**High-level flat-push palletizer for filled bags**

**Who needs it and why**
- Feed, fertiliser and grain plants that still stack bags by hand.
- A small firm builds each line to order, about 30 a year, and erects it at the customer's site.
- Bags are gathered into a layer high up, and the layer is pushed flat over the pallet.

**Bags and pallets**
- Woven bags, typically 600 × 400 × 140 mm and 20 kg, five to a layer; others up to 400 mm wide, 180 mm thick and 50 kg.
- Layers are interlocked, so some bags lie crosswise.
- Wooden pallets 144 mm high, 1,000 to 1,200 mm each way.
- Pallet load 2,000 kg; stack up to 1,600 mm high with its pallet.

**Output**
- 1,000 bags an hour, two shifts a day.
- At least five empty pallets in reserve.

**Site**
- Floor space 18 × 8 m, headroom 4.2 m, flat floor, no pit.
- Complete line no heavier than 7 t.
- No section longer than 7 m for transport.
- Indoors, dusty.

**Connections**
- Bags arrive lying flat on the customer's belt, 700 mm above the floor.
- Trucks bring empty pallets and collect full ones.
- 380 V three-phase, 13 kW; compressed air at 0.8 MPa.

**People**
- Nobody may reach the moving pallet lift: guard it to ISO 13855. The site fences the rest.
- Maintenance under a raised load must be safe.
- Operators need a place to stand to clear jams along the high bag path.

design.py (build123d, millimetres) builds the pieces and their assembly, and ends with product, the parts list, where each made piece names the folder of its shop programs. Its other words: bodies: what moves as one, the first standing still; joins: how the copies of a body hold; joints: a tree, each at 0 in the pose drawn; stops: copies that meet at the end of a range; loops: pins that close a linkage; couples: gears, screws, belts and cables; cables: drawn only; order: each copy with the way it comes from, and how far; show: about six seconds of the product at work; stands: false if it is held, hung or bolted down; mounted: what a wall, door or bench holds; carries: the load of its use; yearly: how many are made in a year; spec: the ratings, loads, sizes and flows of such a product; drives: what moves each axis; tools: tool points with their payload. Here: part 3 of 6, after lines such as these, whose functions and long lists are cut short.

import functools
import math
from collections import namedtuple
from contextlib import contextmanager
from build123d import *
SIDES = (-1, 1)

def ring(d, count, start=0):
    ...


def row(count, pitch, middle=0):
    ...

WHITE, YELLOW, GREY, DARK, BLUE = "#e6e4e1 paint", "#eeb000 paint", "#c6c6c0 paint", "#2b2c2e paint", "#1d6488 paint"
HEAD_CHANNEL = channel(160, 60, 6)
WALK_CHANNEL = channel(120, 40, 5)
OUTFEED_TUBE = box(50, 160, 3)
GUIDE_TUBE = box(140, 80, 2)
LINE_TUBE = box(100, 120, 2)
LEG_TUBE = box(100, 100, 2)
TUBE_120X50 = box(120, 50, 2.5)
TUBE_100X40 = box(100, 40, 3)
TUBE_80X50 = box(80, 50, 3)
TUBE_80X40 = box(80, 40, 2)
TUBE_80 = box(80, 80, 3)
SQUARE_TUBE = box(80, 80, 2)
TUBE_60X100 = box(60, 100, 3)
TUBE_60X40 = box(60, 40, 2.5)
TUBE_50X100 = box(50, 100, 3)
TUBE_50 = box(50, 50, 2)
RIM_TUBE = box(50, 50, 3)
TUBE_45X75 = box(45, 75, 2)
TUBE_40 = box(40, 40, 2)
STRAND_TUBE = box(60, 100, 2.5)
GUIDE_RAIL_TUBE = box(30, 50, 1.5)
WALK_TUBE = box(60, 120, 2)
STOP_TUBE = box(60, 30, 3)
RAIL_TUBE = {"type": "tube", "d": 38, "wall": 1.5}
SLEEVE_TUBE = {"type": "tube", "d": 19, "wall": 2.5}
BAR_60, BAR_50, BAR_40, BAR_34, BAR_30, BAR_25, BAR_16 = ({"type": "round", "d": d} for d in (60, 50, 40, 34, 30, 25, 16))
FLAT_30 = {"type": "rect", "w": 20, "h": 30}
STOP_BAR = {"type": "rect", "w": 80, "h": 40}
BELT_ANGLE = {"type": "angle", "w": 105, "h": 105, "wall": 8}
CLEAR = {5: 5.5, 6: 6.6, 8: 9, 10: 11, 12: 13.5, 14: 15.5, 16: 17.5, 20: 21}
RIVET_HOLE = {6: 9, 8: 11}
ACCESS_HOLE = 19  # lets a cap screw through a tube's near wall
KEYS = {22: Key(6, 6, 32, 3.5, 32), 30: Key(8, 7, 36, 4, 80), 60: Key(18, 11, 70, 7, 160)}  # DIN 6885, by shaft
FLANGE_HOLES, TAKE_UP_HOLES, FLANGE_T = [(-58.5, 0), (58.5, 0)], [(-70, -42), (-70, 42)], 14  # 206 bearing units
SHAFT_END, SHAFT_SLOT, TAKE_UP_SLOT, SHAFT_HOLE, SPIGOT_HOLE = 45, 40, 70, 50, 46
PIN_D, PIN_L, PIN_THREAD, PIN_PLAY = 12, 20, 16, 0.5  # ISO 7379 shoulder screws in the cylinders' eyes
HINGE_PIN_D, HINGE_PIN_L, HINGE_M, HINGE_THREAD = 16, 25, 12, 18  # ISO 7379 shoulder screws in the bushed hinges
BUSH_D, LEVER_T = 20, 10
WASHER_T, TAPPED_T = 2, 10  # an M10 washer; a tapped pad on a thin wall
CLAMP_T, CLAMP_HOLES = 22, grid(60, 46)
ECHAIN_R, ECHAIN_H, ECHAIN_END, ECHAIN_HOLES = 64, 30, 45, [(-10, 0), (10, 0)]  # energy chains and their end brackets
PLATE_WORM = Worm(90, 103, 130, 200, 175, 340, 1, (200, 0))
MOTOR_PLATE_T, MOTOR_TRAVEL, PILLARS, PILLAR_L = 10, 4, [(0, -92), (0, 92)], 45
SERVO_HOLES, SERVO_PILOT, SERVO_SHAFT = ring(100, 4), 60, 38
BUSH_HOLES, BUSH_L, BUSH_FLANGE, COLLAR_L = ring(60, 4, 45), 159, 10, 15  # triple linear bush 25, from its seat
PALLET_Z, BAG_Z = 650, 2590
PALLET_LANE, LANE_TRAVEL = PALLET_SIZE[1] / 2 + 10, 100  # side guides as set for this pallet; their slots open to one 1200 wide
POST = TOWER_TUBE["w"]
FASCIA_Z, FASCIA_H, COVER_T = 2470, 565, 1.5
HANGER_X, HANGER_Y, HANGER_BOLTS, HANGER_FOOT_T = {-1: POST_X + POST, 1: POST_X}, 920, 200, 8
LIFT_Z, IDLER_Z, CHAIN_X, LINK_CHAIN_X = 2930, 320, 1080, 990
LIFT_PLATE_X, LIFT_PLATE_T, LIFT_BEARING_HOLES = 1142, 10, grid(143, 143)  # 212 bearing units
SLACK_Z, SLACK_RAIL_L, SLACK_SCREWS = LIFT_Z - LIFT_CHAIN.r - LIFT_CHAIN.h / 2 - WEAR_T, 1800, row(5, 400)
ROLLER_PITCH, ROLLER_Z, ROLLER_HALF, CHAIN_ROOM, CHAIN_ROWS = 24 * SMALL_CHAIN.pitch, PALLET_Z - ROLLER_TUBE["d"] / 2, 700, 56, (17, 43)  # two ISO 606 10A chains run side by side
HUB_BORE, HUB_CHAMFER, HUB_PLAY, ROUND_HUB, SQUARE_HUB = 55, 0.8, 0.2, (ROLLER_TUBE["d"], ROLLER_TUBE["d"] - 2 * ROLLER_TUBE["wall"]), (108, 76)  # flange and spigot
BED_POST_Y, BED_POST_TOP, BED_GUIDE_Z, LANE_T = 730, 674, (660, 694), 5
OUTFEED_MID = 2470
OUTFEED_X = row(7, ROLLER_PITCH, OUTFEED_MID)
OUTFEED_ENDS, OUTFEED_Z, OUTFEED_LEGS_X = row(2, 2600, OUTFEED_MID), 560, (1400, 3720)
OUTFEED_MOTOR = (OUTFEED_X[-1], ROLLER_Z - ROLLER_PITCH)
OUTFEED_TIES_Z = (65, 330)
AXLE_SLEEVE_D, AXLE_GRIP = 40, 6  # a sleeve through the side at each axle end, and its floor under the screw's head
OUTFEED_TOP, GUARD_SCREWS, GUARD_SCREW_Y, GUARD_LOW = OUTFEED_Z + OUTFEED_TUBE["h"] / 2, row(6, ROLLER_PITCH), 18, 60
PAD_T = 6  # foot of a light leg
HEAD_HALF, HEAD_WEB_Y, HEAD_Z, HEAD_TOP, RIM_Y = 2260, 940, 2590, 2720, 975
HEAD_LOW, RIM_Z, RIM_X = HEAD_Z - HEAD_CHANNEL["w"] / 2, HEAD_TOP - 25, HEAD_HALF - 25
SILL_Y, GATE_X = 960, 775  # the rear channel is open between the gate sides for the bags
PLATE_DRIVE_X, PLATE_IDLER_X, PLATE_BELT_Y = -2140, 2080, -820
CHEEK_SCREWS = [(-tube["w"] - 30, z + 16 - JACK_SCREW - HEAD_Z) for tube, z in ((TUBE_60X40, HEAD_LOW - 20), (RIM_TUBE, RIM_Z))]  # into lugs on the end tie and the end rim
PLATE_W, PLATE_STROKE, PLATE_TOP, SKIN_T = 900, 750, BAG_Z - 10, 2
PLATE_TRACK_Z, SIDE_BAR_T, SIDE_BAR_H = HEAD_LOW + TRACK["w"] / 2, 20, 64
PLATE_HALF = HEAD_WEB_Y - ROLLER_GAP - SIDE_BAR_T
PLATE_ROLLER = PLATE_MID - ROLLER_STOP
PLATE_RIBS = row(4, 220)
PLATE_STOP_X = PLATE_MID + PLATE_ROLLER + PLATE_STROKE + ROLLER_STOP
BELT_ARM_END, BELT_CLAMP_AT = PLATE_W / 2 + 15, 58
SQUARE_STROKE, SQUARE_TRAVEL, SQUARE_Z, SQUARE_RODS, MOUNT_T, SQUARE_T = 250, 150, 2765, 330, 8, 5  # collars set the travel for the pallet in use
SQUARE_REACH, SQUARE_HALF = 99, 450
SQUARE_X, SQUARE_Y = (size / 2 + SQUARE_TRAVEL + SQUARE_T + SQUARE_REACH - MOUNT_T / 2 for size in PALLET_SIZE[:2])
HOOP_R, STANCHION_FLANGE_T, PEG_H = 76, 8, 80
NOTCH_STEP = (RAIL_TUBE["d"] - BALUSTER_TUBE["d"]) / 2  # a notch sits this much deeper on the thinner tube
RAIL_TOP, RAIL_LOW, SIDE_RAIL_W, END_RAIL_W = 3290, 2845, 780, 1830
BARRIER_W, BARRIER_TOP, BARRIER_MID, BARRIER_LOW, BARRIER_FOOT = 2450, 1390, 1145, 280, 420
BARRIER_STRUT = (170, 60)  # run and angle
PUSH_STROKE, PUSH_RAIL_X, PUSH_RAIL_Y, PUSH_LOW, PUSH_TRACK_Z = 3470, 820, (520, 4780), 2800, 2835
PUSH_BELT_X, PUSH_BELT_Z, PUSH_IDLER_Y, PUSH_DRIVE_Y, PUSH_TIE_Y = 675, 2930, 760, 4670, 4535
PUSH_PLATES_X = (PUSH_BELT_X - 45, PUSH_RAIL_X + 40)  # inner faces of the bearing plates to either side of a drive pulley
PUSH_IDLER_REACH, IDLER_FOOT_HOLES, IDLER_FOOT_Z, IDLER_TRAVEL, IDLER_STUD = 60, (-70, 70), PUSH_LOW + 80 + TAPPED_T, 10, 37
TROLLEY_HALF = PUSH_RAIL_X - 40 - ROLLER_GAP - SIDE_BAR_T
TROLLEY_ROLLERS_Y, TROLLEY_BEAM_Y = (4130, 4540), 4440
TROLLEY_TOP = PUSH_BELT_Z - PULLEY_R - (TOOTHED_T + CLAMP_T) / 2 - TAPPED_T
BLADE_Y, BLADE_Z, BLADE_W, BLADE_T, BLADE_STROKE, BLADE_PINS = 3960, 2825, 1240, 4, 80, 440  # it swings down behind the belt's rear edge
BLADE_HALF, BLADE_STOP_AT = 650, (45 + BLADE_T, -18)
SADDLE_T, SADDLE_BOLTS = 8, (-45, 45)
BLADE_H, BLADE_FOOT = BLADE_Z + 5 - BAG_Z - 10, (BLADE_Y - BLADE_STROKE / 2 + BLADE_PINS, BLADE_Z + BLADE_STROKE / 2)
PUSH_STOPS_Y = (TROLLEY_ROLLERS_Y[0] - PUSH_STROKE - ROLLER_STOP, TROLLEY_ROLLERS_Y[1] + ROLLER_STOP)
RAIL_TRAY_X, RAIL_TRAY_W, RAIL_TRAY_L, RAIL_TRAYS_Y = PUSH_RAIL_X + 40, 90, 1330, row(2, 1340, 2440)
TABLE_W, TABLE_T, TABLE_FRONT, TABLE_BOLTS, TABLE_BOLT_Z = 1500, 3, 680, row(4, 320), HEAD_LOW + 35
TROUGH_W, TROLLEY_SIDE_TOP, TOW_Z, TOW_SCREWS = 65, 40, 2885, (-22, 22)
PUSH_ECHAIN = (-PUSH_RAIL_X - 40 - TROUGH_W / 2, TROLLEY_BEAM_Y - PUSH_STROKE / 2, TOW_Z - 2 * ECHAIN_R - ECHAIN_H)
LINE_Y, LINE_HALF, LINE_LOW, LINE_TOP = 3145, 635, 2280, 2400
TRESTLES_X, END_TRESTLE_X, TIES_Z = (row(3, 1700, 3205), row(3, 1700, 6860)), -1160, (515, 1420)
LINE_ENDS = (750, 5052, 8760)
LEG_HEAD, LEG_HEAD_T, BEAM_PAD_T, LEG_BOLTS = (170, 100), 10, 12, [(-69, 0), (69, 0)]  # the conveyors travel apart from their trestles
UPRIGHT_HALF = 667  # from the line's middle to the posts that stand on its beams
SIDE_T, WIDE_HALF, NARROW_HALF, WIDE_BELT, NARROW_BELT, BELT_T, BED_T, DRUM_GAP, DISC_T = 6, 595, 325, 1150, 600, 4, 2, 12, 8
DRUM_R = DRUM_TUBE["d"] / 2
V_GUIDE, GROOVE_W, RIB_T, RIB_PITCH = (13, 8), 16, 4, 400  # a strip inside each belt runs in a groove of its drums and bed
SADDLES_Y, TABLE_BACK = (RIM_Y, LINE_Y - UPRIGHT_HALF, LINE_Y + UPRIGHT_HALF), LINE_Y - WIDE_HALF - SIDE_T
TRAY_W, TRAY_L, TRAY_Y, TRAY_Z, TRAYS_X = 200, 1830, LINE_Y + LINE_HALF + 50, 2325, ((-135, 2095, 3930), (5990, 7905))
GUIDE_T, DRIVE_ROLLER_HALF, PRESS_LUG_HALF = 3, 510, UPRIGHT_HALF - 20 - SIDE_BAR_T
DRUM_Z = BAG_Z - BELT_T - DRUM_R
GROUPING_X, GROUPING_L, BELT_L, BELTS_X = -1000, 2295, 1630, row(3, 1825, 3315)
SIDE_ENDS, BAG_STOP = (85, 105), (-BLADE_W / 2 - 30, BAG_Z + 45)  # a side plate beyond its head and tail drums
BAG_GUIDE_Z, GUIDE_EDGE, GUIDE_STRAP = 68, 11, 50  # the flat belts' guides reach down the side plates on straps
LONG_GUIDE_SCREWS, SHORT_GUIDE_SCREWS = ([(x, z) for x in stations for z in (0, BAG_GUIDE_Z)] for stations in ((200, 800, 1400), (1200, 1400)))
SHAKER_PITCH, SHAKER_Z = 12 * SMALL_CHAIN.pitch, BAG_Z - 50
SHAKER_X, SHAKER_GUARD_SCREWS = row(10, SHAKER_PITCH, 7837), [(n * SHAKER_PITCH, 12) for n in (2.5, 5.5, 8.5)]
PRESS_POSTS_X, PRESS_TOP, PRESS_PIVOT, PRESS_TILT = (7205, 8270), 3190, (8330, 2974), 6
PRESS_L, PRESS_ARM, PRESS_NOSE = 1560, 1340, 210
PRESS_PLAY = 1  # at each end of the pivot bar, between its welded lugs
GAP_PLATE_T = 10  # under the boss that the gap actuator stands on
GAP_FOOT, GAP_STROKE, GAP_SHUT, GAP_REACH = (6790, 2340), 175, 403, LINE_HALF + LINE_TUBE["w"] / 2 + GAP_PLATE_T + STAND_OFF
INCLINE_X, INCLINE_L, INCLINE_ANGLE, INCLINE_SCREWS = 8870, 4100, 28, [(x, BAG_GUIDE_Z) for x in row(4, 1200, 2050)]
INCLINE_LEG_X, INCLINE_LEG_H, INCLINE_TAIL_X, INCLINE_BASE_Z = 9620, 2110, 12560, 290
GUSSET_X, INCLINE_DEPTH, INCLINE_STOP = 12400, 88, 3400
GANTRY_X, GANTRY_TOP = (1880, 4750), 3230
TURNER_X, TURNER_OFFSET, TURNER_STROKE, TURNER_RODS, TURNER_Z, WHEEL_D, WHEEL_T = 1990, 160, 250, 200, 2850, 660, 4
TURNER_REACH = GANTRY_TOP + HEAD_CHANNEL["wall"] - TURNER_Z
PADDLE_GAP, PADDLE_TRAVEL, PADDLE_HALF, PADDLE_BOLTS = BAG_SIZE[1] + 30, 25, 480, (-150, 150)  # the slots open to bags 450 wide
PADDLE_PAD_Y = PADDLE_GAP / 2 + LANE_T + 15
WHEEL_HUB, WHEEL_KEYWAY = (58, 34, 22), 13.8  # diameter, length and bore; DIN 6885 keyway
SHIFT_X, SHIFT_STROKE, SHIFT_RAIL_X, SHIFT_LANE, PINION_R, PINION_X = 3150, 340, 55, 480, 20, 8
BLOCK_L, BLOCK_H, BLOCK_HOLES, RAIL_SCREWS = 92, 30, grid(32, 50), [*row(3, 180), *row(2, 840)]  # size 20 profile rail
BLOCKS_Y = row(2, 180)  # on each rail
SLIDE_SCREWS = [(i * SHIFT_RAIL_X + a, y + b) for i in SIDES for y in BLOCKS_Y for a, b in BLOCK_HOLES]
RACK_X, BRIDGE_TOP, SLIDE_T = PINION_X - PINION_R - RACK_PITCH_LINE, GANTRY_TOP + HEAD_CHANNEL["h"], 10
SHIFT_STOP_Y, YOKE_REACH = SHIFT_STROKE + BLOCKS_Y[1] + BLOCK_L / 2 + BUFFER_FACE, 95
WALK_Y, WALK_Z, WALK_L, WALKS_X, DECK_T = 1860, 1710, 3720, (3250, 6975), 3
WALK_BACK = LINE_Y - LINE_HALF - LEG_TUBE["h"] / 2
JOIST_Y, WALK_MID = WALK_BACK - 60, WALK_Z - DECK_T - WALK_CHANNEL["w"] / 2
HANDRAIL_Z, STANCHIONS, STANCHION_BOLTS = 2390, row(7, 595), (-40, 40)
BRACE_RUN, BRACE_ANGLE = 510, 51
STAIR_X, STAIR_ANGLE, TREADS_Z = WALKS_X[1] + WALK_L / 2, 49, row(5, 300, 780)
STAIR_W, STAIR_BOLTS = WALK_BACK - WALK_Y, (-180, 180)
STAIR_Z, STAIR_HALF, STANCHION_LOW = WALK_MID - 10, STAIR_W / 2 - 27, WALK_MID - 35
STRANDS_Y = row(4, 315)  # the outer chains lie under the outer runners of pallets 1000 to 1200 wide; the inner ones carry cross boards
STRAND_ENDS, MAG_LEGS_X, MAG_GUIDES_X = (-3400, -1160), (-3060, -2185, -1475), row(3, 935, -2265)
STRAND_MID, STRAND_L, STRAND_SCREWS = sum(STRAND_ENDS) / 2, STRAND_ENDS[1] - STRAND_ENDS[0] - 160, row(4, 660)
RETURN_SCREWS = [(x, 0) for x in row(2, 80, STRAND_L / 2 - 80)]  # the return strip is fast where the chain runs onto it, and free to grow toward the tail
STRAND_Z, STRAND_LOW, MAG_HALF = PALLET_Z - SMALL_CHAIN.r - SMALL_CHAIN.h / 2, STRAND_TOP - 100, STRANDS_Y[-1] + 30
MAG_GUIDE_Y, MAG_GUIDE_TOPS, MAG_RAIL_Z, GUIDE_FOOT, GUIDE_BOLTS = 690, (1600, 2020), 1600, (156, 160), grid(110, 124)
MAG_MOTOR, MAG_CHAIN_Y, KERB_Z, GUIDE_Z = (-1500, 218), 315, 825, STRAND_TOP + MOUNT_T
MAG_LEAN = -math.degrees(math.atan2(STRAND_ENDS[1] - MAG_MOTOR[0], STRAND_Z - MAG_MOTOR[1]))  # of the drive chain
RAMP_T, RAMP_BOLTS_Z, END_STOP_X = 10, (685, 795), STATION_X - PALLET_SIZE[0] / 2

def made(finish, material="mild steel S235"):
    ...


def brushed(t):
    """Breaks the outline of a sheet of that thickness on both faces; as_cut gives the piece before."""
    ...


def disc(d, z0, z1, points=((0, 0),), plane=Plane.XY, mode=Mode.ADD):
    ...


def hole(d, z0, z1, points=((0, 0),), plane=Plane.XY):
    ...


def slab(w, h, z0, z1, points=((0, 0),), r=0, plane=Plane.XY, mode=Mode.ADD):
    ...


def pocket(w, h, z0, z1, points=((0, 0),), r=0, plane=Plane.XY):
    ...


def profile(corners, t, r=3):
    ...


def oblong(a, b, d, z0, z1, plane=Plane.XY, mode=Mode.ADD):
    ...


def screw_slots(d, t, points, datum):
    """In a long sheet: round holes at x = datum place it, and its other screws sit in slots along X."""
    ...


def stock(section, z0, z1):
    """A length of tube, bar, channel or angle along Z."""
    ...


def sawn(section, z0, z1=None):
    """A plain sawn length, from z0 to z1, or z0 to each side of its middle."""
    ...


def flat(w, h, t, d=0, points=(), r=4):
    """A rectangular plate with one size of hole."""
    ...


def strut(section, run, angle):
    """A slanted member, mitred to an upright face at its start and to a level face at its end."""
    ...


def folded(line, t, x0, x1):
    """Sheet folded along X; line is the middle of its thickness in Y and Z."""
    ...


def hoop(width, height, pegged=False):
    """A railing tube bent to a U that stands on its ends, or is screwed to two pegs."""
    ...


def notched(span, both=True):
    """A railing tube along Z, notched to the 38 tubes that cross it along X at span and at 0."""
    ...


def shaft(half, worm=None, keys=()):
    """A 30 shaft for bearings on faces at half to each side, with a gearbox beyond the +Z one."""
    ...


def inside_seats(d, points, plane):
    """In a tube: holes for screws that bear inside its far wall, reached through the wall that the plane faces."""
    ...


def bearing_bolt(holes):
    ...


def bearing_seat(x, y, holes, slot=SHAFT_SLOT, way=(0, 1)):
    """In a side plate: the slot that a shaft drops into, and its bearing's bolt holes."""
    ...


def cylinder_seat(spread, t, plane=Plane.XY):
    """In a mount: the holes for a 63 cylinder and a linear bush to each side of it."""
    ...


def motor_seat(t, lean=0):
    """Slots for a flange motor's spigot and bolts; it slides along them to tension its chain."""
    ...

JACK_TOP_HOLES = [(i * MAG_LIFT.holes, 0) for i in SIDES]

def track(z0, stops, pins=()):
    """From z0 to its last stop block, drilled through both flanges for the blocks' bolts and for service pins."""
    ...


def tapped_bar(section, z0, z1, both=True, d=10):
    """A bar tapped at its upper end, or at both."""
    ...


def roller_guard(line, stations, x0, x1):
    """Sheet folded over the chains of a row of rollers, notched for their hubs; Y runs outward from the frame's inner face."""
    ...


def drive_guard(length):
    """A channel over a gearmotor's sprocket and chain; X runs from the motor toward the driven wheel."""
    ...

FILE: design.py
# ---------------------------------------------------------------- Head

def head_channel(x0, x1, up):
    """A side channel from x0 to x1; up is the sign of its own X that points upward."""
    with BuildPart() as p:
        stock(HEAD_CHANNEL, x0, x1)
        for x, holes in ((PLATE_DRIVE_X, FLANGE_HOLES), (PLATE_IDLER_X, TAKE_UP_HOLES)):
            if x0 < x < x1:
                hole(SHAFT_HOLE, 0, SIDE_T, [(x, 0)], Plane.ZX)
                hole(CLEAR[bearing_bolt(holes)], 0, SIDE_T, [(x + a, b) for a, b in holes], Plane.ZX)
        bolts = [i * HANGER_X[-up] + x for i in SIDES for x in row(2, HANGER_BOLTS)]
        hole(CLEAR[12], up * 70, up * 90, [(RIM_Y - HEAD_WEB_Y, x) for x in bolts if x0 < x < x1], Plane.YZ)
    return p.part


@made(WHITE)
def make_front_channel():
    return head_channel(-HEAD_HALF, HEAD_HALF, 1)


@made(WHITE)
def make_rear_left_channel():
    return head_channel(-HEAD_HALF, -GATE_X, -1)


@made(WHITE)
def make_rear_right_channel():
    return head_channel(GATE_X, HEAD_HALF, -1)


def rim(x0, hanger):
    with BuildPart() as p:
        stock(RIM_TUBE, x0, HEAD_HALF)
        for i in SIDES[x0 > 0:]:
            inside_seats(12, [(x, 0) for x in row(2, HANGER_BOLTS, i * hanger)], Plane.ZX)
    return p.part


@made(WHITE)
def make_front_rim():
    return rim(-HEAD_HALF, HANGER_X[-1])


@made(WHITE)
def make_rear_rim():
    return rim(GATE_X, HANGER_X[1])


@made(WHITE)
def make_end_rim():
    return sawn(RIM_TUBE, RIM_Y - 25)


@made(WHITE)
def make_rim_sleeve():
    """Carries a hanger bolt's clamping force through the rim."""
    return sawn(SLEEVE_TUBE, RIM_TUBE["wall"] - RIM_TUBE["h"], 0)


@made(WHITE)
def make_head_sill():
    return sawn(TUBE_80, HEAD_HALF)


@made(WHITE)
def make_head_end_tie():
    return sawn(TUBE_60X40, -RIM_Y, SILL_Y - 40)


@made(WHITE)
def make_plate_cheek():
    """X runs outward from the head's end. It takes the drive shaft's flange bearing, upright, or the idler shaft's take-up."""
    driver, idler, (low, top) = -PLATE_DRIVE_X - HEAD_HALF, PLATE_IDLER_X - HEAD_HALF, (y + j * 18 for j, (_, y) in zip(SIDES, CHEEK_SCREWS))
    with BuildPart() as p:
        profile([(-65, low), (-65, top), (driver, top), (idler - 170, 58), (idler - 170, -58), (driver, low)], SIDE_T, 8)
        oblong((idler, 0), (driver, 0), SHAFT_HOLE, 0, SIDE_T, mode=Mode.SUBTRACT)
        hole(CLEAR[14], 0, SIDE_T, [(driver + b, a) for a, b in FLANGE_HOLES])
        hole(CLEAR[10], 0, SIDE_T, [(idler + a, b) for a, b in TAKE_UP_HOLES])
        hole(CLEAR[12], 0, SIDE_T, CHEEK_SCREWS)
    return p.part


@made(WHITE)
def make_plate_track():
    return track(-PLATE_STOP_X - STOP_BAR["w"] / 2, row(3, PLATE_STOP_X))


@made(WHITE)
def make_squaring_front_beam():
    return sawn(RIM_TUBE, SQUARE_X - 25)


@made(WHITE)
def make_slack_rail_bracket():
    root, top = SQUARE_X + RIM_TUBE["w"] / 2 - LINK_CHAIN_X, SLACK_Z - MOUNT_T - RIM_Z
    with BuildPart() as p:
        profile([(root, -19), (root + 40, -19), (25, top - 30), (25, top), (-25, top), (root + 20, 19), (root, 19)], SIDE_T, 2)
    return p.part


@made(WHITE)
def make_slack_rail():  # carries the coupling chain's slack run over the right squarer
    return flat(SLACK_RAIL_L, 60, MOUNT_T, 6, [(x, 0) for x in SLACK_SCREWS])


@made(WHITE)
def make_squaring_mount():
    with BuildPart() as p:
        slab(2 * SQUARE_RODS + 100, 2 * (SQUARE_Z - HEAD_TOP), 0, MOUNT_T, r=4)
        cylinder_seat(SQUARE_RODS, MOUNT_T)
    return p.part


@made(YELLOW)
def make_squaring_plate():
    top, low = PUSH_LOW - SQUARE_Z - SQUARE_T, BAG_Z - SQUARE_Z + SQUARE_T / 2
    with BuildPart() as p:
        folded([(top, -35), (top, SQUARE_T / 2), (low, SQUARE_T / 2), (low, -35)], SQUARE_T, -SQUARE_HALF, SQUARE_HALF)
        hole(CLEAR[10], 0, SQUARE_T, [(x, 0) for x in row(3, SQUARE_RODS)])
    return p.part


@made("chrome", "hardened shaft steel")
def make_squaring_guide_rod():
    return tapped_bar(BAR_25, -SQUARE_REACH - SQUARE_STROKE - BUSH_L - COLLAR_L, 0, False)


@made("stainless steel", "stainless steel 304")
def make_plate_skin():
    return flat(PLATE_W, 2 * PLATE_HALF - 2, SKIN_T)


@made(DARK)
def make_plate_rib():
    return sawn(TUBE_40, PLATE_HALF)


@made(DARK)
def make_plate_side_bar():
    with BuildPart() as p:
        slab(PLATE_W, SIDE_BAR_H, 0, SIDE_BAR_T, [(0, PLATE_TOP - PLATE_TRACK_Z - SIDE_BAR_H / 2)], 5)
        hole(20, 0, SIDE_BAR_T, [(i * PLATE_ROLLER, 0) for i in SIDES])
    return p.part


@made(DARK)
def make_belt_arm():
    return sawn(TUBE_40, PLATE_RIBS[-1] + 20, BELT_ARM_END)


@made(DARK)
def make_belt_bracket():
    with BuildPart() as p:
        stock(BELT_ANGLE, -35, 35)
        hole(6, 0, 10, [(b, BELT_CLAMP_AT + a) for a, b in CLAMP_HOLES], Plane.ZX)
    return p.part


@made("steel", "steel C45")
def make_plate_drive_shaft():
    return shaft(HEAD_WEB_Y + SIDE_T, PLATE_WORM, [-PLATE_BELT_Y])


@made("steel", "steel C45")
def make_plate_idler_shaft():
    return shaft(HEAD_WEB_Y + SIDE_T, keys=[-PLATE_BELT_Y])


# ---------------------------------------------------------------- Railings and barriers

@made(YELLOW)
def make_side_railing_hoop():
    return hoop(SIDE_RAIL_W, RAIL_TOP - HEAD_TOP, pegged=True)


@made(YELLOW)
def make_end_railing_hoop():
    return hoop(END_RAIL_W, RAIL_TOP - HEAD_TOP, pegged=True)


@made(YELLOW)
def make_side_railing_rail():
    return notched(SIDE_RAIL_W)


@made(YELLOW)
def make_end_railing_rail():
    return notched(END_RAIL_W)


@made(YELLOW)
def make_railing_baluster():
    return notched(RAIL_TOP - RAIL_LOW + NOTCH_STEP)


@made(WHITE)
def make_railing_peg():
    with BuildPart() as p:
        stock(BAR_34, 0, PEG_H)
        hole(8, -20, 20, [(0, PEG_H / 2)], Plane.YZ)
    return p.part


@made(YELLOW)
def make_barrier_hoop():
    return hoop(BARRIER_W, BARRIER_TOP - TUBE_40["h"])


@made(YELLOW)
def make_barrier_rail():
    return notched(BARRIER_W)


@made(YELLOW)
def make_barrier_baluster():
    return notched(BARRIER_MID - BARRIER_LOW + 2 * NOTCH_STEP)


@made(YELLOW)
def make_barrier_top_baluster():
    return notched(BARRIER_TOP - BARRIER_MID + NOTCH_STEP)


@made(YELLOW)
def make_barrier_foot():
    with BuildPart() as p:
        stock(TUBE_40, -BARRIER_FOOT / 2, BARRIER_FOOT / 2)
        inside_seats(10, [(z, 0) for z in row(2, 120)], Plane.ZX)
    return p.part


@made(YELLOW)
def make_barrier_strut():
    return strut(FLAT_30, *BARRIER_STRUT)


@made(YELLOW)
def make_handrail():
    return hoop(STANCHIONS[-1] - STANCHIONS[0], HANDRAIL_Z - STANCHION_LOW)


@made(YELLOW)
def make_stanchion():
    with BuildPart() as p:
        stock(RAIL_TUBE, STANCHION_LOW, HANDRAIL_Z - 10)
        hole(RAIL_TUBE["d"], -20, 20, [(0, HANDRAIL_Z)], Plane.YZ)
    return p.part


@made(YELLOW)
def make_stanchion_flange():
    with BuildPart() as p:
        profile([(-62, -12), (0, -45), (62, -12), (62, 12), (0, 45), (-62, 12)], STANCHION_FLANGE_T, 12)
        hole(CLEAR[10], 0, STANCHION_FLANGE_T, [(x, 0) for x in STANCHION_BOLTS])
    return p.part


# ---------------------------------------------------------------- Pusher

@made(WHITE)
def make_pusher_rail():
    with BuildPart() as p:
        stock(TUBE_80, *PUSH_RAIL_Y)
        inside_seats(8, [(y + b, 0) for y in SADDLES_Y for b in SADDLE_BOLTS], Plane.ZX)
        hole(CLEAR[12], 0, 45, [(PUSH_IDLER_Y + b, 0) for b in IDLER_FOOT_HOLES], Plane.ZX)  # room for the tips of the tensioner's bolts
    return p.part


@made(WHITE)
def make_pusher_track():
    return track(PUSH_RAIL_Y[0], PUSH_STOPS_Y)


@made(WHITE)
def make_pusher_tie():
    return sawn(TUBE_60X40, PUSH_PLATES_X[1] + SIDE_T)


@made(WHITE)
def make_pusher_bearing_plate():
    """Sits on the tie's rear corner; the trolley passes under it on its way in."""
    low, root, top = TROLLEY_TOP + 5 - PUSH_BELT_Z, PUSH_TIE_Y + TUBE_60X40["w"] / 2 - PUSH_DRIVE_Y, PUSH_LOW + TUBE_80["h"] + TUBE_60X40["h"] - PUSH_BELT_Z
    with BuildPart() as p:
        profile([(root, low), (110, low), (235, -30), (235, 45), (-90, 45), (root - 20, top + 10), (root - 20, top), (root, top)], SIDE_T)
        bearing_seat(0, 0, FLANGE_HOLES)
    return p.part


@made(WHITE)
def make_lamp_pad():
    return flat(36, 28, TAPPED_T, 8, [(0, 0)])


@made(WHITE)
def make_tensioner_pad():
    return flat(60, 2 * IDLER_FOOT_HOLES[1] + 40, TAPPED_T, 10, [(0, y) for y in IDLER_FOOT_HOLES])


@made(WHITE)
def make_tensioner_foot():
    """Slides on its pad to tension a pusher belt; X runs outward from the rail's middle."""
    inner, half = PUSH_BELT_X + PUSH_IDLER_REACH - PUSH_RAIL_X - 8, IDLER_FOOT_HOLES[1] + IDLER_TRAVEL + 20
    with BuildPart() as p:
        profile([(inner, -58), (-25, -half), (25, -half), (25, half), (-25, half), (inner, 58)], MOUNT_T, 5)
        for y in IDLER_FOOT_HOLES:
            oblong((0, y - IDLER_TRAVEL), (0, y + IDLER_TRAVEL), CLEAR[10], 0, MOUNT_T, mode=Mode.SUBTRACT)
    return p.part


@made(WHITE)
def make_tensioner_cheek():
    low = IDLER_FOOT_Z + MOUNT_T - PUSH_BELT_Z
    with BuildPart() as p:
        profile([(-50, low), (50, low), (28, 30), (-28, 30)], LIFT_PLATE_T)
        hole(CLEAR[20], 0, LIFT_PLATE_T)
    return p.part


@made(WHITE)
def make_rail_post():
    return sawn(TUBE_60X40, LINE_TOP, PUSH_LOW - SADDLE_T)


@made(WHITE)
def make_rail_stub():
    return sawn(TUBE_60X40, HEAD_TOP, PUSH_LOW - SADDLE_T)


@made(WHITE)
def make_rail_saddle():
    return flat(76, 120, SADDLE_T, 8, [(0, y) for y in SADDLE_BOLTS])


@made("steel", "steel C45")
def make_pusher_shaft():
    return shaft(PUSH_PLATES_X[1] + SIDE_T, PLATE_WORM, row(2, 2 * PUSH_BELT_X))


@made(YELLOW)
def make_trolley_side():
    """From the blade's hinge backward."""
    front, end = 14, TROLLEY_ROLLERS_Y[1] + 25 - BLADE_Y
    with BuildPart() as p:
        profile([(front, -33), (end, -33), (end, TROLLEY_SIDE_TOP), (front, TROLLEY_SIDE_TOP)], SIDE_BAR_T, 8)
        hole(20, 0, SIDE_BAR_T, [(y - BLADE_Y, PUSH_TRACK_Z - BLADE_Z) for y in TROLLEY_ROLLERS_Y])
        hole(8, TROLLEY_SIDE_TOP - 20, TROLLEY_SIDE_TOP, [(SIDE_BAR_T / 2, TROLLEY_BEAM_Y + y - BLADE_Y) for y in TOW_SCREWS], Plane.ZX)
    return p.part


@made(YELLOW)
def make_trolley_beam():
    return sawn(TUBE_50X100, TROLLEY_HALF)


@made(YELLOW)
def make_clamp_pad():
    return flat(84, 62, TAPPED_T, 6, CLAMP_HOLES)

@made(YELLOW)
def make_blade_stop():
    return sawn(STOP_TUBE, TROLLEY_HALF)


@made(YELLOW)
def make_blade_lug():
    """Sits on the front corner of the blade's stop."""
    x, y = BLADE_STOP_AT[0] - STOP_TUBE["w"] / 2, BLADE_STOP_AT[1] + STOP_TUBE["h"] / 2
    with BuildPart() as p:
        profile([(-22, -28), (x, -28), (x, y), (x + 52, y), (x + 52, y + 10), (x, 22), (-22, 22)], SIDE_BAR_T, 2)
        hole(BUSH_D, 0, SIDE_BAR_T)
    return p.part


@made(YELLOW)
def make_pusher_tow_arm():
    root = -PUSH_ECHAIN[0] - TROLLEY_HALF - SIDE_BAR_T / 2
    with BuildPart() as p:
        profile([(-22, -15), (root + 12, -36), (root + 12, 36), (-22, 15)], SIDE_T)
        hole(6, 0, SIDE_T, ECHAIN_HOLES)
        hole(CLEAR[8], 0, SIDE_T, [(root, y) for y in TOW_SCREWS])
    return p.part


@made(YELLOW)
def make_tow_arm_sleeve():
    return sawn(SLEEVE_TUBE, BLADE_Z + TROLLEY_SIDE_TOP - TOW_Z, 0)


@made(WHITE, "steel DC01")
def make_energy_chain_trough():
    """Hangs on the left rail; X runs back from the chain's fixed end."""
    half = (TROUGH_W - GUIDE_T) / 2
    with BuildPart() as p:
        folded([(-half, 95), (-half, -GUIDE_T / 2), (half, -GUIDE_T / 2), (half, 30)], GUIDE_T, -PUSH_STROKE / 2 - 100, 30)
        hole(6, -GUIDE_T, 0, [(y, x) for x, y in ECHAIN_HOLES])
    return p.part


@made(YELLOW)
def make_blade_cylinder_lug():
    root, top = TROLLEY_BEAM_Y - 50 - BLADE_FOOT[0], TROLLEY_TOP - BLADE_FOOT[1]
    with BuildPart() as p:
        profile([(-18, -15), (root, top - 42), (root, top), (root + 40, top), (root + 40, top + 10), (15, 14), (-18, 14)], LEVER_T, 0)
        hole(10, 0, LEVER_T)
    return p.part


@made(YELLOW)
def make_blade_bar():
    return tapped_bar(BAR_30, PIN_PLAY - BLADE_HALF, BLADE_HALF - PIN_PLAY, d=HINGE_M)


@made(YELLOW)
def make_pusher_blade():
    return flat(BLADE_W, BLADE_H, BLADE_T, r=8)


@made(YELLOW)
def make_blade_heel():
    """At each end of the blade; it carries the push from the bar to the stop."""
    back, low = BLADE_STOP_AT[0] - STOP_TUBE["w"] / 2, BLADE_STOP_AT[1] - STOP_TUBE["h"] / 2
    with BuildPart() as p:
        profile([(0, low), (back, low), (back, -7), (-back, -7), (-back, -back)], SIDE_BAR_T, 2)
        hole(BAR_30["d"] + HUB_PLAY, 0, SIDE_BAR_T)
    return p.part


@made(YELLOW)
def make_blade_lever():
    pin = (-BLADE_STROKE / 2, BLADE_STROKE / 2)
    with BuildPart() as p:
        oblong((0, 0), pin, 28, 0, LEVER_T)
        hole(30.2, 0, LEVER_T)
        hole(10, 0, LEVER_T, [pin])
    return p.part


@made("stainless steel", "stainless steel 304")
@brushed(TABLE_T)
def make_transfer_table():
    half = (TABLE_W + TABLE_T) / 2
    with BuildPart() as p:
        folded([(-half, 75), (-half, TABLE_T / 2), (half, TABLE_T / 2), (half, 75)], TABLE_T, TABLE_FRONT, TABLE_BACK - 1)
    return p.part


@made(WHITE)
def make_table_bearer():
    return sawn(TUBE_45X75, HEAD_WEB_Y + 5, TABLE_BACK - SIDE_T)


@made(WHITE)
def make_table_flange():
    return flat(1200, 70, SIDE_T, CLEAR[8], [(x, 0) for x in TABLE_BOLTS])


# ---------------------------------------------------------------- Bag line

@made(WHITE)
def make_leg_foot():
    return flat(130, 180, PAD_T, CLEAR[12], [(0, -70), (0, 70)], 8)


@made(WHITE)
def make_trestle_leg():
    return sawn(LEG_TUBE, PAD_T, LINE_LOW - LEG_HEAD_T - BEAM_PAD_T)


@made(WHITE)
def make_end_trestle_leg():
    return sawn(LEG_TUBE, PAD_T, LINE_TOP - TUBE_100X40["h"] - LEG_HEAD_T - BEAM_PAD_T)


@made(WHITE)
def make_leg_head():
    return flat(*LEG_HEAD, LEG_HEAD_T, CLEAR[10], LEG_BOLTS)


@made(WHITE)
def make_beam_pad():
    return flat(*LEG_HEAD, BEAM_PAD_T, 10, LEG_BOLTS)


@made(WHITE)
def make_trestle_tie():
    return sawn(TUBE_50, LINE_HALF - LEG_TUBE["h"] / 2)


@made(WHITE)
def make_grouping_beam():
    return sawn(TUBE_100X40, END_TRESTLE_X - LEG_HEAD[0] / 2, LINE_ENDS[0])


@made(WHITE)
def make_turning_beam():
    return sawn(LINE_TUBE, LINE_ENDS[0], LINE_ENDS[1] - 1)


@made(WHITE)
def make_flattening_beam():
    return sawn(LINE_TUBE, LINE_ENDS[1] + 1, LINE_ENDS[2])


def belt_side(length, screws=(), ear=False):
    """From the head drum's axis toward the tail."""
    low, top = LINE_TOP - DRUM_Z, BAG_Z - 2 - DRUM_Z
    with BuildPart() as p:
        start, end, x, high = -SIDE_ENDS[0], length + SIDE_ENDS[1], BAG_STOP[0] - GROUPING_X, BAG_STOP[1] + 36 - DRUM_Z
        profile([(start, low), (end, low), (end, top), *[(x + 22, top), (x + 22, high), (x - 26, high), (x - 70, top)] * ear, (start, top)], SIDE_T, 4)
        bearing_seat(0, 0, FLANGE_HOLES)
        bearing_seat(length, 0, TAKE_UP_HOLES, TAKE_UP_SLOT)
        if screws:
            hole(6, 0, SIDE_T, screws)
        if ear:
            hole(8, 0, SIDE_T, [(x - GROUPING_X, TABLE_BOLT_Z - DRUM_Z) for x in TABLE_BOLTS])
    return p.part


@made(WHITE)
def make_belt_side():
    return belt_side(BELT_L, sorted({*LONG_GUIDE_SCREWS, *SHORT_GUIDE_SCREWS}))


@made(WHITE)
def make_grouping_side():
    return belt_side(GROUPING_L, ear=True)


@made(WHITE)
def make_bag_stop():  # the layer gathers against it
    return sawn(TUBE_60X40, WIDE_HALF)


def slider_bed(length, half):
    """One half of it, from the groove to a side plate along X, its ends folded down before the drums."""
    top, end = DRUM_R - 0.5 - BED_T / 2, length / 2 - DRUM_R - 15
    with BuildPart() as p:
        folded([(-end, top - 50), (-end, top), (end, top), (end, top - 50)], BED_T, GROOVE_W / 2, half)
    return p.part


@made(WHITE, "steel DC01")
def make_belt_bed():
    return slider_bed(BELT_L, WIDE_HALF)


@made(WHITE, "steel DC01")
def make_grouping_bed():
    return slider_bed(GROUPING_L, WIDE_HALF)


@made(WHITE, "steel DC01")
def make_press_bed():
    return slider_bed(PRESS_L, NARROW_HALF)


@made(WHITE, "steel DC01")
def make_incline_bed():
    return slider_bed(INCLINE_L, NARROW_HALF)


def bed_rib(half):
    with BuildPart() as p:
        slab(2 * half, 60, -RIB_T / 2, RIB_T / 2, [(0, -30)])
        pocket(GROOVE_W + 4, 2 * V_GUIDE[1], -RIB_T, RIB_T, r=2)
    return p.part


@made(WHITE)
def make_bed_rib():
    return bed_rib(WIDE_HALF)


@made(WHITE)
def make_narrow_bed_rib():
    return bed_rib(NARROW_HALF)


def bag_guide(top, screws, slotted=False):
    """Its upper edge runs from the tail to the head; a strap leads down to each of the lower screws."""
    low, half = BAG_GUIDE_Z - GUIDE_EDGE, GUIDE_STRAP / 2
    straps = [corner for x, z in screws if z < low for corner in ((x - half, low), (x - half, z - half), (x + half, z - half), (x + half, low))]
    with BuildPart() as p:
        profile([(top[-1][0], low), *straps, (top[0][0], low), *top], GUIDE_T, 6)
        if slotted:
            screw_slots(6, GUIDE_T, screws, screws[1][0])
        else:
            hole(CLEAR[6], 0, GUIDE_T, screws)
    return p.part


@made("#4a4a46 paint", "steel DC01")
@brushed(GUIDE_T)
def make_long_bag_guide():
    return bag_guide([(1480, 260), (-70, 260)], LONG_GUIDE_SCREWS)


@made("#4a4a46 paint", "steel DC01")
@brushed(GUIDE_T)
def make_short_bag_guide():
    return bag_guide([(1740, 275), (1500, 275), (1500, 205), (1160, 205)], SHORT_GUIDE_SCREWS)


@made(WHITE)
def make_shaker_side():
    start, end, low = BELTS_X[2] + BELT_L + SIDE_ENDS[1] + 5 - SHAKER_X[0], LINE_ENDS[2] - 20 - SHAKER_X[0], LINE_TOP - SHAKER_Z
    with BuildPart() as p:
        profile([(start, low), (end, low), (end, 20), (120, 20), (95, 45), (start, 45)], SIDE_T)
        bearing_seat(0, 0, FLANGE_HOLES)
        hole(CLEAR[12], 0, SIDE_T, [(x - SHAKER_X[0], 0) for x in SHAKER_X[1:]])
        hole(6, 0, SIDE_T, SHAKER_GUARD_SCREWS)
    return p.part


@made(WHITE, "steel DC01")
def make_shaker_guard():
    outer, stations = SIDE_T + COVER_T / 2, [x - SHAKER_X[0] for x in SHAKER_X]
    with BuildPart() as p:
        roller_guard([(outer, 60), (outer, 5)], stations, -85, stations[-1] + 54)
        hole(30, -20, 0, [(x, 0) for x in stations], Plane.XZ)  # room for the axle bolts
        pocket(200, 96, -20, 0, plane=Plane.XZ)  # room for the driven roller's bearing
        hole(CLEAR[6], -20, 0, SHAKER_GUARD_SCREWS, Plane.XZ)
    return p.part


@made(WHITE)
def make_press_post():
    return sawn(TUBE_60X40, LINE_TOP, PRESS_TOP - 60)


@made(WHITE)
def make_press_top_rail():
    return sawn(TUBE_60X40, PRESS_POSTS_X[0] - 40, PRESS_POSTS_X[1] + 40)


@made(WHITE)
def make_press_cross_rail():
    return sawn(TUBE_60X40, UPRIGHT_HALF - 20)


@made(WHITE)
def make_press_lug():
    root = PRESS_POSTS_X[1] - 18 - PRESS_PIVOT[0]
    with BuildPart() as p:
        profile([(root, -50), (28, -22), (28, 22), (root, 50)], SIDE_BAR_T)
        hole(BUSH_D, 0, SIDE_BAR_T)
    return p.part


@made(WHITE)
@brushed(SIDE_T)
def make_press_side():
    nose, tail = -PRESS_NOSE - 35, PRESS_L + 75
    with BuildPart() as p:
        profile([(nose, -28), (-100, -58), (tail, -58), (tail, 58), (140, 58), (80, 150), (0, 150), (-100, 58), (nose, 35)], SIDE_T, 25)
        bearing_seat(0, 0, FLANGE_HOLES, way=(0, -1))  # open below, so that the ear above it carries the nose
        bearing_seat(PRESS_L, 0, TAKE_UP_HOLES, TAKE_UP_SLOT)
        for bar, x in ((BAR_50, -PRESS_NOSE), (BAR_40, PRESS_ARM)):
            hole(bar["d"] + HUB_PLAY, 0, SIDE_T, [(x, 0)])
    return p.part


@made(WHITE)
def make_press_pivot_bar():
    return tapped_bar(BAR_40, PRESS_PLAY - PRESS_LUG_HALF, PRESS_LUG_HALF - PRESS_PLAY, d=HINGE_M)


@made(WHITE, "structural steel S355")
def make_press_nose_bar():
    return tapped_bar(BAR_50, -NARROW_HALF - 20, GAP_REACH, False)


@made(WHITE)
def make_press_cross_tube():
    return sawn(SQUARE_TUBE, NARROW_HALF)


@made(WHITE)
def make_gap_boss_plate():
    return flat(140, LINE_TUBE["h"] - 10, GAP_PLATE_T)


@made(WHITE)
@brushed(SIDE_T)
def make_incline_side():
    with BuildPart() as p:
        slab(INCLINE_L + 160, 170, 0, SIDE_T, [(INCLINE_L / 2 - 5, 85 - INCLINE_DEPTH)], 20)
        bearing_seat(0, 0, FLANGE_HOLES)
        bearing_seat(INCLINE_L, 0, TAKE_UP_HOLES, TAKE_UP_SLOT)
        hole(6, 0, SIDE_T, INCLINE_SCREWS)
    return p.part


@made(DARK, "steel DC01")
@brushed(GUIDE_T)
def make_incline_guide():
    return bag_guide([(INCLINE_L + 60, 175), (-170, 175)], INCLINE_SCREWS, slotted=True)


@made(WHITE)
def make_incline_leg():
    return sawn(LEG_TUBE, PAD_T, INCLINE_LEG_H)


@made(WHITE)
def make_leg_cap():
    return flat(98, 98, 2, r=3)


@made(WHITE)
def make_incline_tail_leg():
    return sawn(LEG_TUBE, PAD_T, INCLINE_BASE_Z - 60)


@made(WHITE)
def make_incline_base():
    return sawn(LINE_TUBE, INCLINE_LEG_X + 50, INCLINE_TAIL_X + 60)


@made(WHITE)
def make_incline_tie():
    return sawn(TUBE_60X100, NARROW_HALF + SIDE_T)


@made(WHITE)
def make_incline_gusset():
    slope = math.radians(INCLINE_ANGLE)
    edge = DRUM_Z - (GUSSET_X - INCLINE_X) * math.tan(slope) - INCLINE_DEPTH / math.cos(slope) - INCLINE_BASE_Z
    with BuildPart() as p:
        profile([(-520, 0), (0, 0), (0, edge), (-200, edge + 200 * math.tan(slope))], SIDE_T, 0)
    return p.part


@made(WHITE)
def make_gantry_post():
    return sawn(TUBE_60X40, LINE_TOP, GANTRY_TOP - 60)


@made(WHITE)
def make_gantry_rail():
    return sawn(TUBE_60X40, GANTRY_X[0] - 40, GANTRY_X[1] + 40)


@made(WHITE)
def make_turner_bridge():
    with BuildPart() as p:
        stock(HEAD_CHANNEL, -UPRIGHT_HALF - 20, UPRIGHT_HALF + 20)
        cylinder_seat(TURNER_RODS, HEAD_CHANNEL["wall"], Plane.ZX)
    return p.part


@made("chrome", "hardened shaft steel")
def make_turner_guide_rod():
    return tapped_bar(BAR_25, -TURNER_REACH - BUSH_L - 5, 0, False)


def servo_seat(x, y):
    hole(SERVO_PILOT + 0.4, 0, SLIDE_T, [(x, y)])
    hole(6, 0, SLIDE_T, [(x + a, y + b) for a, b in SERVO_HOLES])


@made(YELLOW)
def make_turner_plate():
    half = TURNER_RODS + 35
    with BuildPart() as p:
        profile([(-half, -35), (half, -35), (half, 35), (65, TURNER_OFFSET + 70), (-65, TURNER_OFFSET + 70), (-half, 35)], SLIDE_T, 15)
        hole(CLEAR[10], 0, SLIDE_T, [(x, 0) for x in row(3, TURNER_RODS)])
        servo_seat(0, TURNER_OFFSET)
    return p.part


@made(YELLOW)
def make_turner_disc():
    with BuildPart() as p:
        disc(WHEEL_D, 0, WHEEL_T)
        hole(CLEAR[8], 0, WHEEL_T)
        hole(180, 0, WHEEL_T, ring(400, 2))
        for x in PADDLE_BOLTS:
            for j in SIDES:
                oblong((x, j * PADDLE_PAD_Y), (x, j * (PADDLE_PAD_Y + PADDLE_TRAVEL)), CLEAR[10], 0, WHEEL_T, mode=Mode.SUBTRACT)
    return p.part


@made(YELLOW, "structural steel S355")
def make_turner_hub():
    with BuildPart() as p:
        disc(WHEEL_HUB[0], 0, WHEEL_HUB[1])
        hole(WHEEL_HUB[2], 0, WHEEL_HUB[1])
        chamfer(p.edges().group_by(Axis.Z)[-1], HUB_CHAMFER)
        pocket(WHEEL_KEYWAY, KEYS[22].w, 0, WHEEL_HUB[1], [(WHEEL_KEYWAY / 2, 0)])
    return p.part


@made(YELLOW)
def make_turner_paddle():
    """One of two that straddle the bag, flared at both ends."""
    straight = PADDLE_HALF - 90
    with BuildPart() as p:
        folded([(-PADDLE_HALF, 45), (-straight, LANE_T / 2), (straight, LANE_T / 2), (PADDLE_HALF, 45)], LANE_T, 0, TURNER_Z - SERVO_SHAFT - WHEEL_T - BAG_Z - 10)
    return p.part


@made(YELLOW)
def make_paddle_pad():
    return flat(400, 30, TAPPED_T, 10, [(x, 0) for x in PADDLE_BOLTS], 2)


@made(WHITE)
def make_distributor_bridge():
    with BuildPart() as p:
        stock(HEAD_CHANNEL, -UPRIGHT_HALF - 20, UPRIGHT_HALF + 20)
        hole(5, 0, SIDE_T, [(y, x) for y in RAIL_SCREWS for x in (-SHIFT_RAIL_X, RACK_X, SHIFT_RAIL_X)], Plane.ZX)
        hole(CLEAR[10], 0, SIDE_T, [(j * SHIFT_STOP_Y, -SHIFT_RAIL_X) for j in SIDES], Plane.ZX)
    return p.part


@made(YELLOW)
def make_distributor_slide():
    half = BLOCKS_Y[1] + 40
    with BuildPart() as p:
        profile([(-85, -half), (YOKE_REACH, -half), (YOKE_REACH, half), (-85, half)], SLIDE_T, 5)
        hole(CLEAR[5], 0, SLIDE_T, SLIDE_SCREWS)
        servo_seat(PINION_X, 0)
    return p.part


@made(YELLOW)
def make_distributor_yoke():
    half, low = SHIFT_LANE / 2 + LANE_T, BAG_Z + 60 - BRIDGE_TOP - BLOCK_H
    outline = [(80, 20), (half + 40, -300), (half + 40, low), (half, low), (half, low + 170), (half - 40, -320), (40, -90)]
    with BuildPart() as p:
        profile([*outline, *[(-x, y) for x, y in reversed(outline)]], SLIDE_T, 5)
    return p.part


@made(YELLOW)
def make_distributor_guide():
    """The mouth of the pair is wider than the incline that feeds it."""
    with BuildPart() as p:
        folded([(-350, LANE_T / 2), (130, LANE_T / 2), (480, 108)], LANE_T, -85, 85)
    return p.part


def tray(width, length):
    with BuildPart() as p:
        folded([(COVER_T / 2, 45), (COVER_T / 2, 0), (width, 0), (width, 45)], COVER_T, -length / 2, length / 2)
    return p.part


@made(WHITE, "steel DC01")
@brushed(COVER_T)
def make_cable_tray():
    return tray(TRAY_W, TRAY_L)


@made(WHITE, "steel DC01")
def make_rail_tray():
    return tray(RAIL_TRAY_W, RAIL_TRAY_L)


# ---------------------------------------------------------------- Walkway and stair

@made(WHITE)
def make_walkway_stringer():
    with BuildPart() as p:
        stock(WALK_CHANNEL, -WALK_L / 2, WALK_L / 2)
        hole(CLEAR[10], 0, WALK_CHANNEL["wall"], [(x + b, 0) for x in STANCHIONS for b in STANCHION_BOLTS], Plane.ZX)
    return p.part


@made(WHITE)
def make_walkway_bracket():
    return sawn(WALK_TUBE, WALK_Y + WALK_CHANNEL["h"], WALK_BACK)


@made(WHITE)
def make_walkway_joist():
    return sawn(TUBE_50, (TRESTLES_X[0][1] - TRESTLES_X[0][0] - WALK_TUBE["w"]) / 2)


@made(WHITE)
def make_walkway_rib():  # takes a stanchion's moment from the stringer to the joist
    half, lip, wall, end = WALK_CHANNEL["w"] / 2, WALK_CHANNEL["h"] + 1, WALK_CHANNEL["wall"], JOIST_Y - TUBE_50["w"] / 2 - WALK_Y
    inside = half - wall - 0.5
    with BuildPart() as p:
        profile([(wall, -inside), (lip, -inside), (end, half - TUBE_50["h"]), (end, half), (lip, half), (lip, inside), (wall, inside)], DECK_T, 0)
    return p.part


@made(WHITE)
def make_walkway_brace():
    return strut(TUBE_50, BRACE_RUN, BRACE_ANGLE)


@made(WHITE)
@brushed(DECK_T)
def make_walkway_deck():  # its tread pattern is left off
    back = STAIR_W - DECK_T / 2 - 1
    with BuildPart() as p:
        folded([(5, -DECK_T / 2), (back, -DECK_T / 2), (back, 30)], DECK_T, -WALK_L / 2, WALK_L / 2)
    return p.part


@made(WHITE)
def make_walkway_end():
    with BuildPart() as p:
        stock(WALK_CHANNEL, WALK_CHANNEL["h"] - STAIR_W / 2, STAIR_W / 2)
        hole(CLEAR[10], 0, WALK_CHANNEL["wall"], [(y, 0) for y in STAIR_BOLTS], Plane.ZX)
    return p.part


@made(GREY)
def make_stair_head():
    return flat(STAIR_W, 136, SIDE_T, CLEAR[10], [(y, 10) for y in STAIR_BOLTS])


@made(GREY)
def make_stair_stringer():
    return strut(TUBE_80X40, (STAIR_Z - PAD_T) / math.tan(math.radians(STAIR_ANGLE)), STAIR_ANGLE)


@made(GREY)
def make_stair_tread():
    with BuildPart() as p:
        folded([(-65, -45), (-65, -DECK_T / 2), (65, -DECK_T / 2), (65, -45)], DECK_T, 20 - STAIR_HALF, STAIR_HALF - 20)
    return p.part


@made(GREY)
def make_stair_foot():
    return flat(170, 70, PAD_T, CLEAR[10], [(69, 0)])


# ---------------------------------------------------------------- Outfeed

@made(YELLOW)
def make_outfeed_side():
    with BuildPart() as p:
        stock(OUTFEED_TUBE, *[x - OUTFEED_MID for x in OUTFEED_ENDS])
        hole(AXLE_SLEEVE_D, -POST, POST, [(ROLLER_Z - OUTFEED_Z, x - OUTFEED_MID) for x in OUTFEED_X], Plane.YZ)
        hole(RIVET_HOLE[6], 0, POST, [(x, GUARD_SCREW_Y - OUTFEED_TUBE["w"] / 2) for x in GUARD_SCREWS], Plane.ZX)  # either side can take the guard
    return p.part


@made(YELLOW)
def make_axle_sleeve():
    """Welded into both walls of an outfeed side and dressed flush; a roller's axle is screwed to it."""
    with BuildPart() as p:
        disc(AXLE_SLEEVE_D - HUB_PLAY, 0, OUTFEED_TUBE["w"])
        hole(CLEAR[12], 0, AXLE_GRIP)
        hole(ACCESS_HOLE, AXLE_GRIP, OUTFEED_TUBE["w"])
        chamfer(p.edges().group_by(Axis.Z)[-1], HUB_CHAMFER)
    return p.part


@made(YELLOW, "steel DC01")
def make_outfeed_guard():
    top = OUTFEED_TOP - ROLLER_Z
    with BuildPart() as p:
        roller_guard([(GUARD_SCREW_Y + 12, top + COVER_T / 2)], [x - OUTFEED_MID for x in OUTFEED_X], *[x - OUTFEED_MID for x in OUTFEED_ENDS])
        hole(CLEAR[6], top, top + COVER_T, [(x, GUARD_SCREW_Y) for x in GUARD_SCREWS])
    return p.part


@made(DARK, "steel DC01")
def make_outfeed_drive_guard():
    return drive_guard(ROLLER_PITCH - GUARD_LOW - 2)


@made(YELLOW)
def make_outfeed_nose():
    with BuildPart() as p:
        with BuildSketch() as outline:
            Polygon((0, 100), (170, 100), (350, 600), (335, 665), (0, 665), align=None)
            fillet(outline.vertices().group_by(Axis.Y)[0], 75)
            fillet(outline.vertices().sort_by(Axis.X)[-2:], 25)
        extrude(amount=SIDE_T)
    return p.part


@made(WHITE)
def make_outfeed_stop():
    return sawn(TUBE_120X50, ROLLER_HALF + OUTFEED_TUBE["w"] - SIDE_T)


@made(WHITE)
def make_outfeed_leg():
    return sawn(TUBE_80X50, PAD_T, OUTFEED_Z - OUTFEED_TUBE["h"] / 2)


@made(WHITE)
def make_outfeed_tie():
    return sawn(TUBE_80X50, ROLLER_HALF)


@made(WHITE)
def make_outfeed_rod():
    return sawn(TUBE_40, ROLLER_HALF)


@made(WHITE)
def make_outfeed_motor_plate():
    leg = OUTFEED_LEGS_X[1] - OUTFEED_MOTOR[0]
    low, top = OUTFEED_TIES_Z[0] + 25 - OUTFEED_MOTOR[1], OUTFEED_TIES_Z[1] - 20 - OUTFEED_MOTOR[1]
    with BuildPart() as p:
        profile([(-105, low), (leg + 30, low), (leg + 30, top), (-105, top)], MOTOR_PLATE_T)
        motor_seat(MOTOR_PLATE_T)
    return p.part


# ---------------------------------------------------------------- Pallet magazine

@made(WHITE)
def make_magazine_foot():
    return flat(130, 110, PAD_T, CLEAR[12], [(0, -32)])


@made(WHITE)
def make_magazine_leg():
    return sawn(TUBE_120X50, PAD_T, STRAND_LOW - 50)


@made(WHITE)
def make_magazine_bearer():
    return sawn(TUBE_120X50, MAG_HALF)


@made(WHITE)
def make_strand_beam():
    with BuildPart() as p:
        stock(STRAND_TUBE, -STRAND_L / 2, STRAND_L / 2)
        hole(RIVET_HOLE[6], 0, POST, [(x, 0) for x in STRAND_SCREWS], Plane.ZX)
        hole(CLEAR[6], -POST, 0, RETURN_SCREWS, Plane.ZX)
    return p.part


@made(WHITE)
def make_stack_end_stop():  # the chains run a new stack back against it
    back = STRAND_MID - STRAND_L / 2 - END_STOP_X
    with BuildPart() as p:
        profile([(back, -115), (0, -115), (0, 140), (back + 15, 250), (back, 250)], RAMP_T, 5)
    return p.part


@made(YELLOW)
def make_centring_ramp():  # the stack's own weight slides it to the middle as it is set down
    face = PALLET_LANE - MAG_GUIDE_Y
    with BuildPart() as p:
        profile([(face, 5), (25, 5), (25, 300), (-32, 300), (face, 80)], RAMP_T, 6)
        for z in RAMP_BOLTS_Z:
            oblong((-LANE_TRAVEL, z - PALLET_Z), (0, z - PALLET_Z), CLEAR[8], 0, RAMP_T, mode=Mode.SUBTRACT)
    return p.part


@made(DARK, "steel DC01")
def make_magazine_drive_guard():
    return drive_guard(460)


@made(WHITE)
def make_head_cheek():
    with BuildPart() as p:
        slab(215, 100, 0, SIDE_T, [(-22, -10)], 6)
        bearing_seat(0, 0, FLANGE_HOLES)
    return p.part


@made(WHITE)
def make_tail_cheek():
    with BuildPart() as p:
        slab(230, 112, 0, SIDE_T, [(-43, 0)], 6)
        bearing_seat(0, 0, TAKE_UP_HOLES, way=(1, 0))
    return p.part


@made("steel", "steel C45")
def make_strand_head_shaft():
    return shaft(MAG_HALF + SIDE_T, keys=[*STRANDS_Y, MAG_CHAIN_Y])


@made("steel", "steel C45")
def make_strand_tail_shaft():
    return shaft(MAG_HALF + SIDE_T, keys=STRANDS_Y)


@made(WHITE)
def make_magazine_motor_stand():
    low, top = PAD_T - MAG_MOTOR[1], STRAND_LOW - 50 - MAG_MOTOR[1]
    with BuildPart() as p:
        profile([(-55, low), (55, low), (105, -70), (105, 70), (60, top), (-60, top), (-105, 70), (-105, -70)], MOTOR_PLATE_T)
        motor_seat(MOTOR_PLATE_T, MAG_LEAN)
    return p.part


@made(WHITE)
def make_outrigger():
    return sawn(TUBE_60X100, MAG_HALF, MAG_GUIDE_Y + 90)


@made(WHITE)
def make_guide_pad():
    return flat(*GUIDE_FOOT, MOUNT_T, 8, GUIDE_BOLTS, 8)


@made(YELLOW)
def make_magazine_kerb():
    return sawn(TUBE_60X40, MAG_GUIDES_X[1] + GUIDE_TUBE["w"] / 2, MAG_GUIDES_X[2] - GUIDE_TUBE["w"] / 2)


@made(YELLOW)
def make_guide_foot():
    return flat(*GUIDE_FOOT, PAD_T, CLEAR[8], GUIDE_BOLTS, 8)


def guide_post(top):
    with BuildPart() as p:
        stock(GUIDE_TUBE, GUIDE_Z + PAD_T, top)
        hole(RIVET_HOLE[8], 0, POST, [(0, z) for z in RAMP_BOLTS_Z], Plane.YZ)
    return p.part


@made(YELLOW)
def make_front_guide():
    return guide_post(MAG_GUIDE_TOPS[0])


@made(YELLOW)
def make_rear_guide():
    return guide_post(MAG_GUIDE_TOPS[1])


@made(YELLOW)
def make_guide_cap():
    return flat(138, 78, 2, r=3)


@made(YELLOW)
def make_guide_rail():
    return sawn(GUIDE_RAIL_TUBE, MAG_GUIDES_X[0] - 60, MAG_GUIDES_X[-1] + 60)


@made(WHITE)
def make_magazine_bridge():
    return flat(2 * STRANDS_Y[2] - STRAND_TUBE["w"], 100, MOUNT_T, CLEAR[10], JACK_TOP_HOLES, 2)
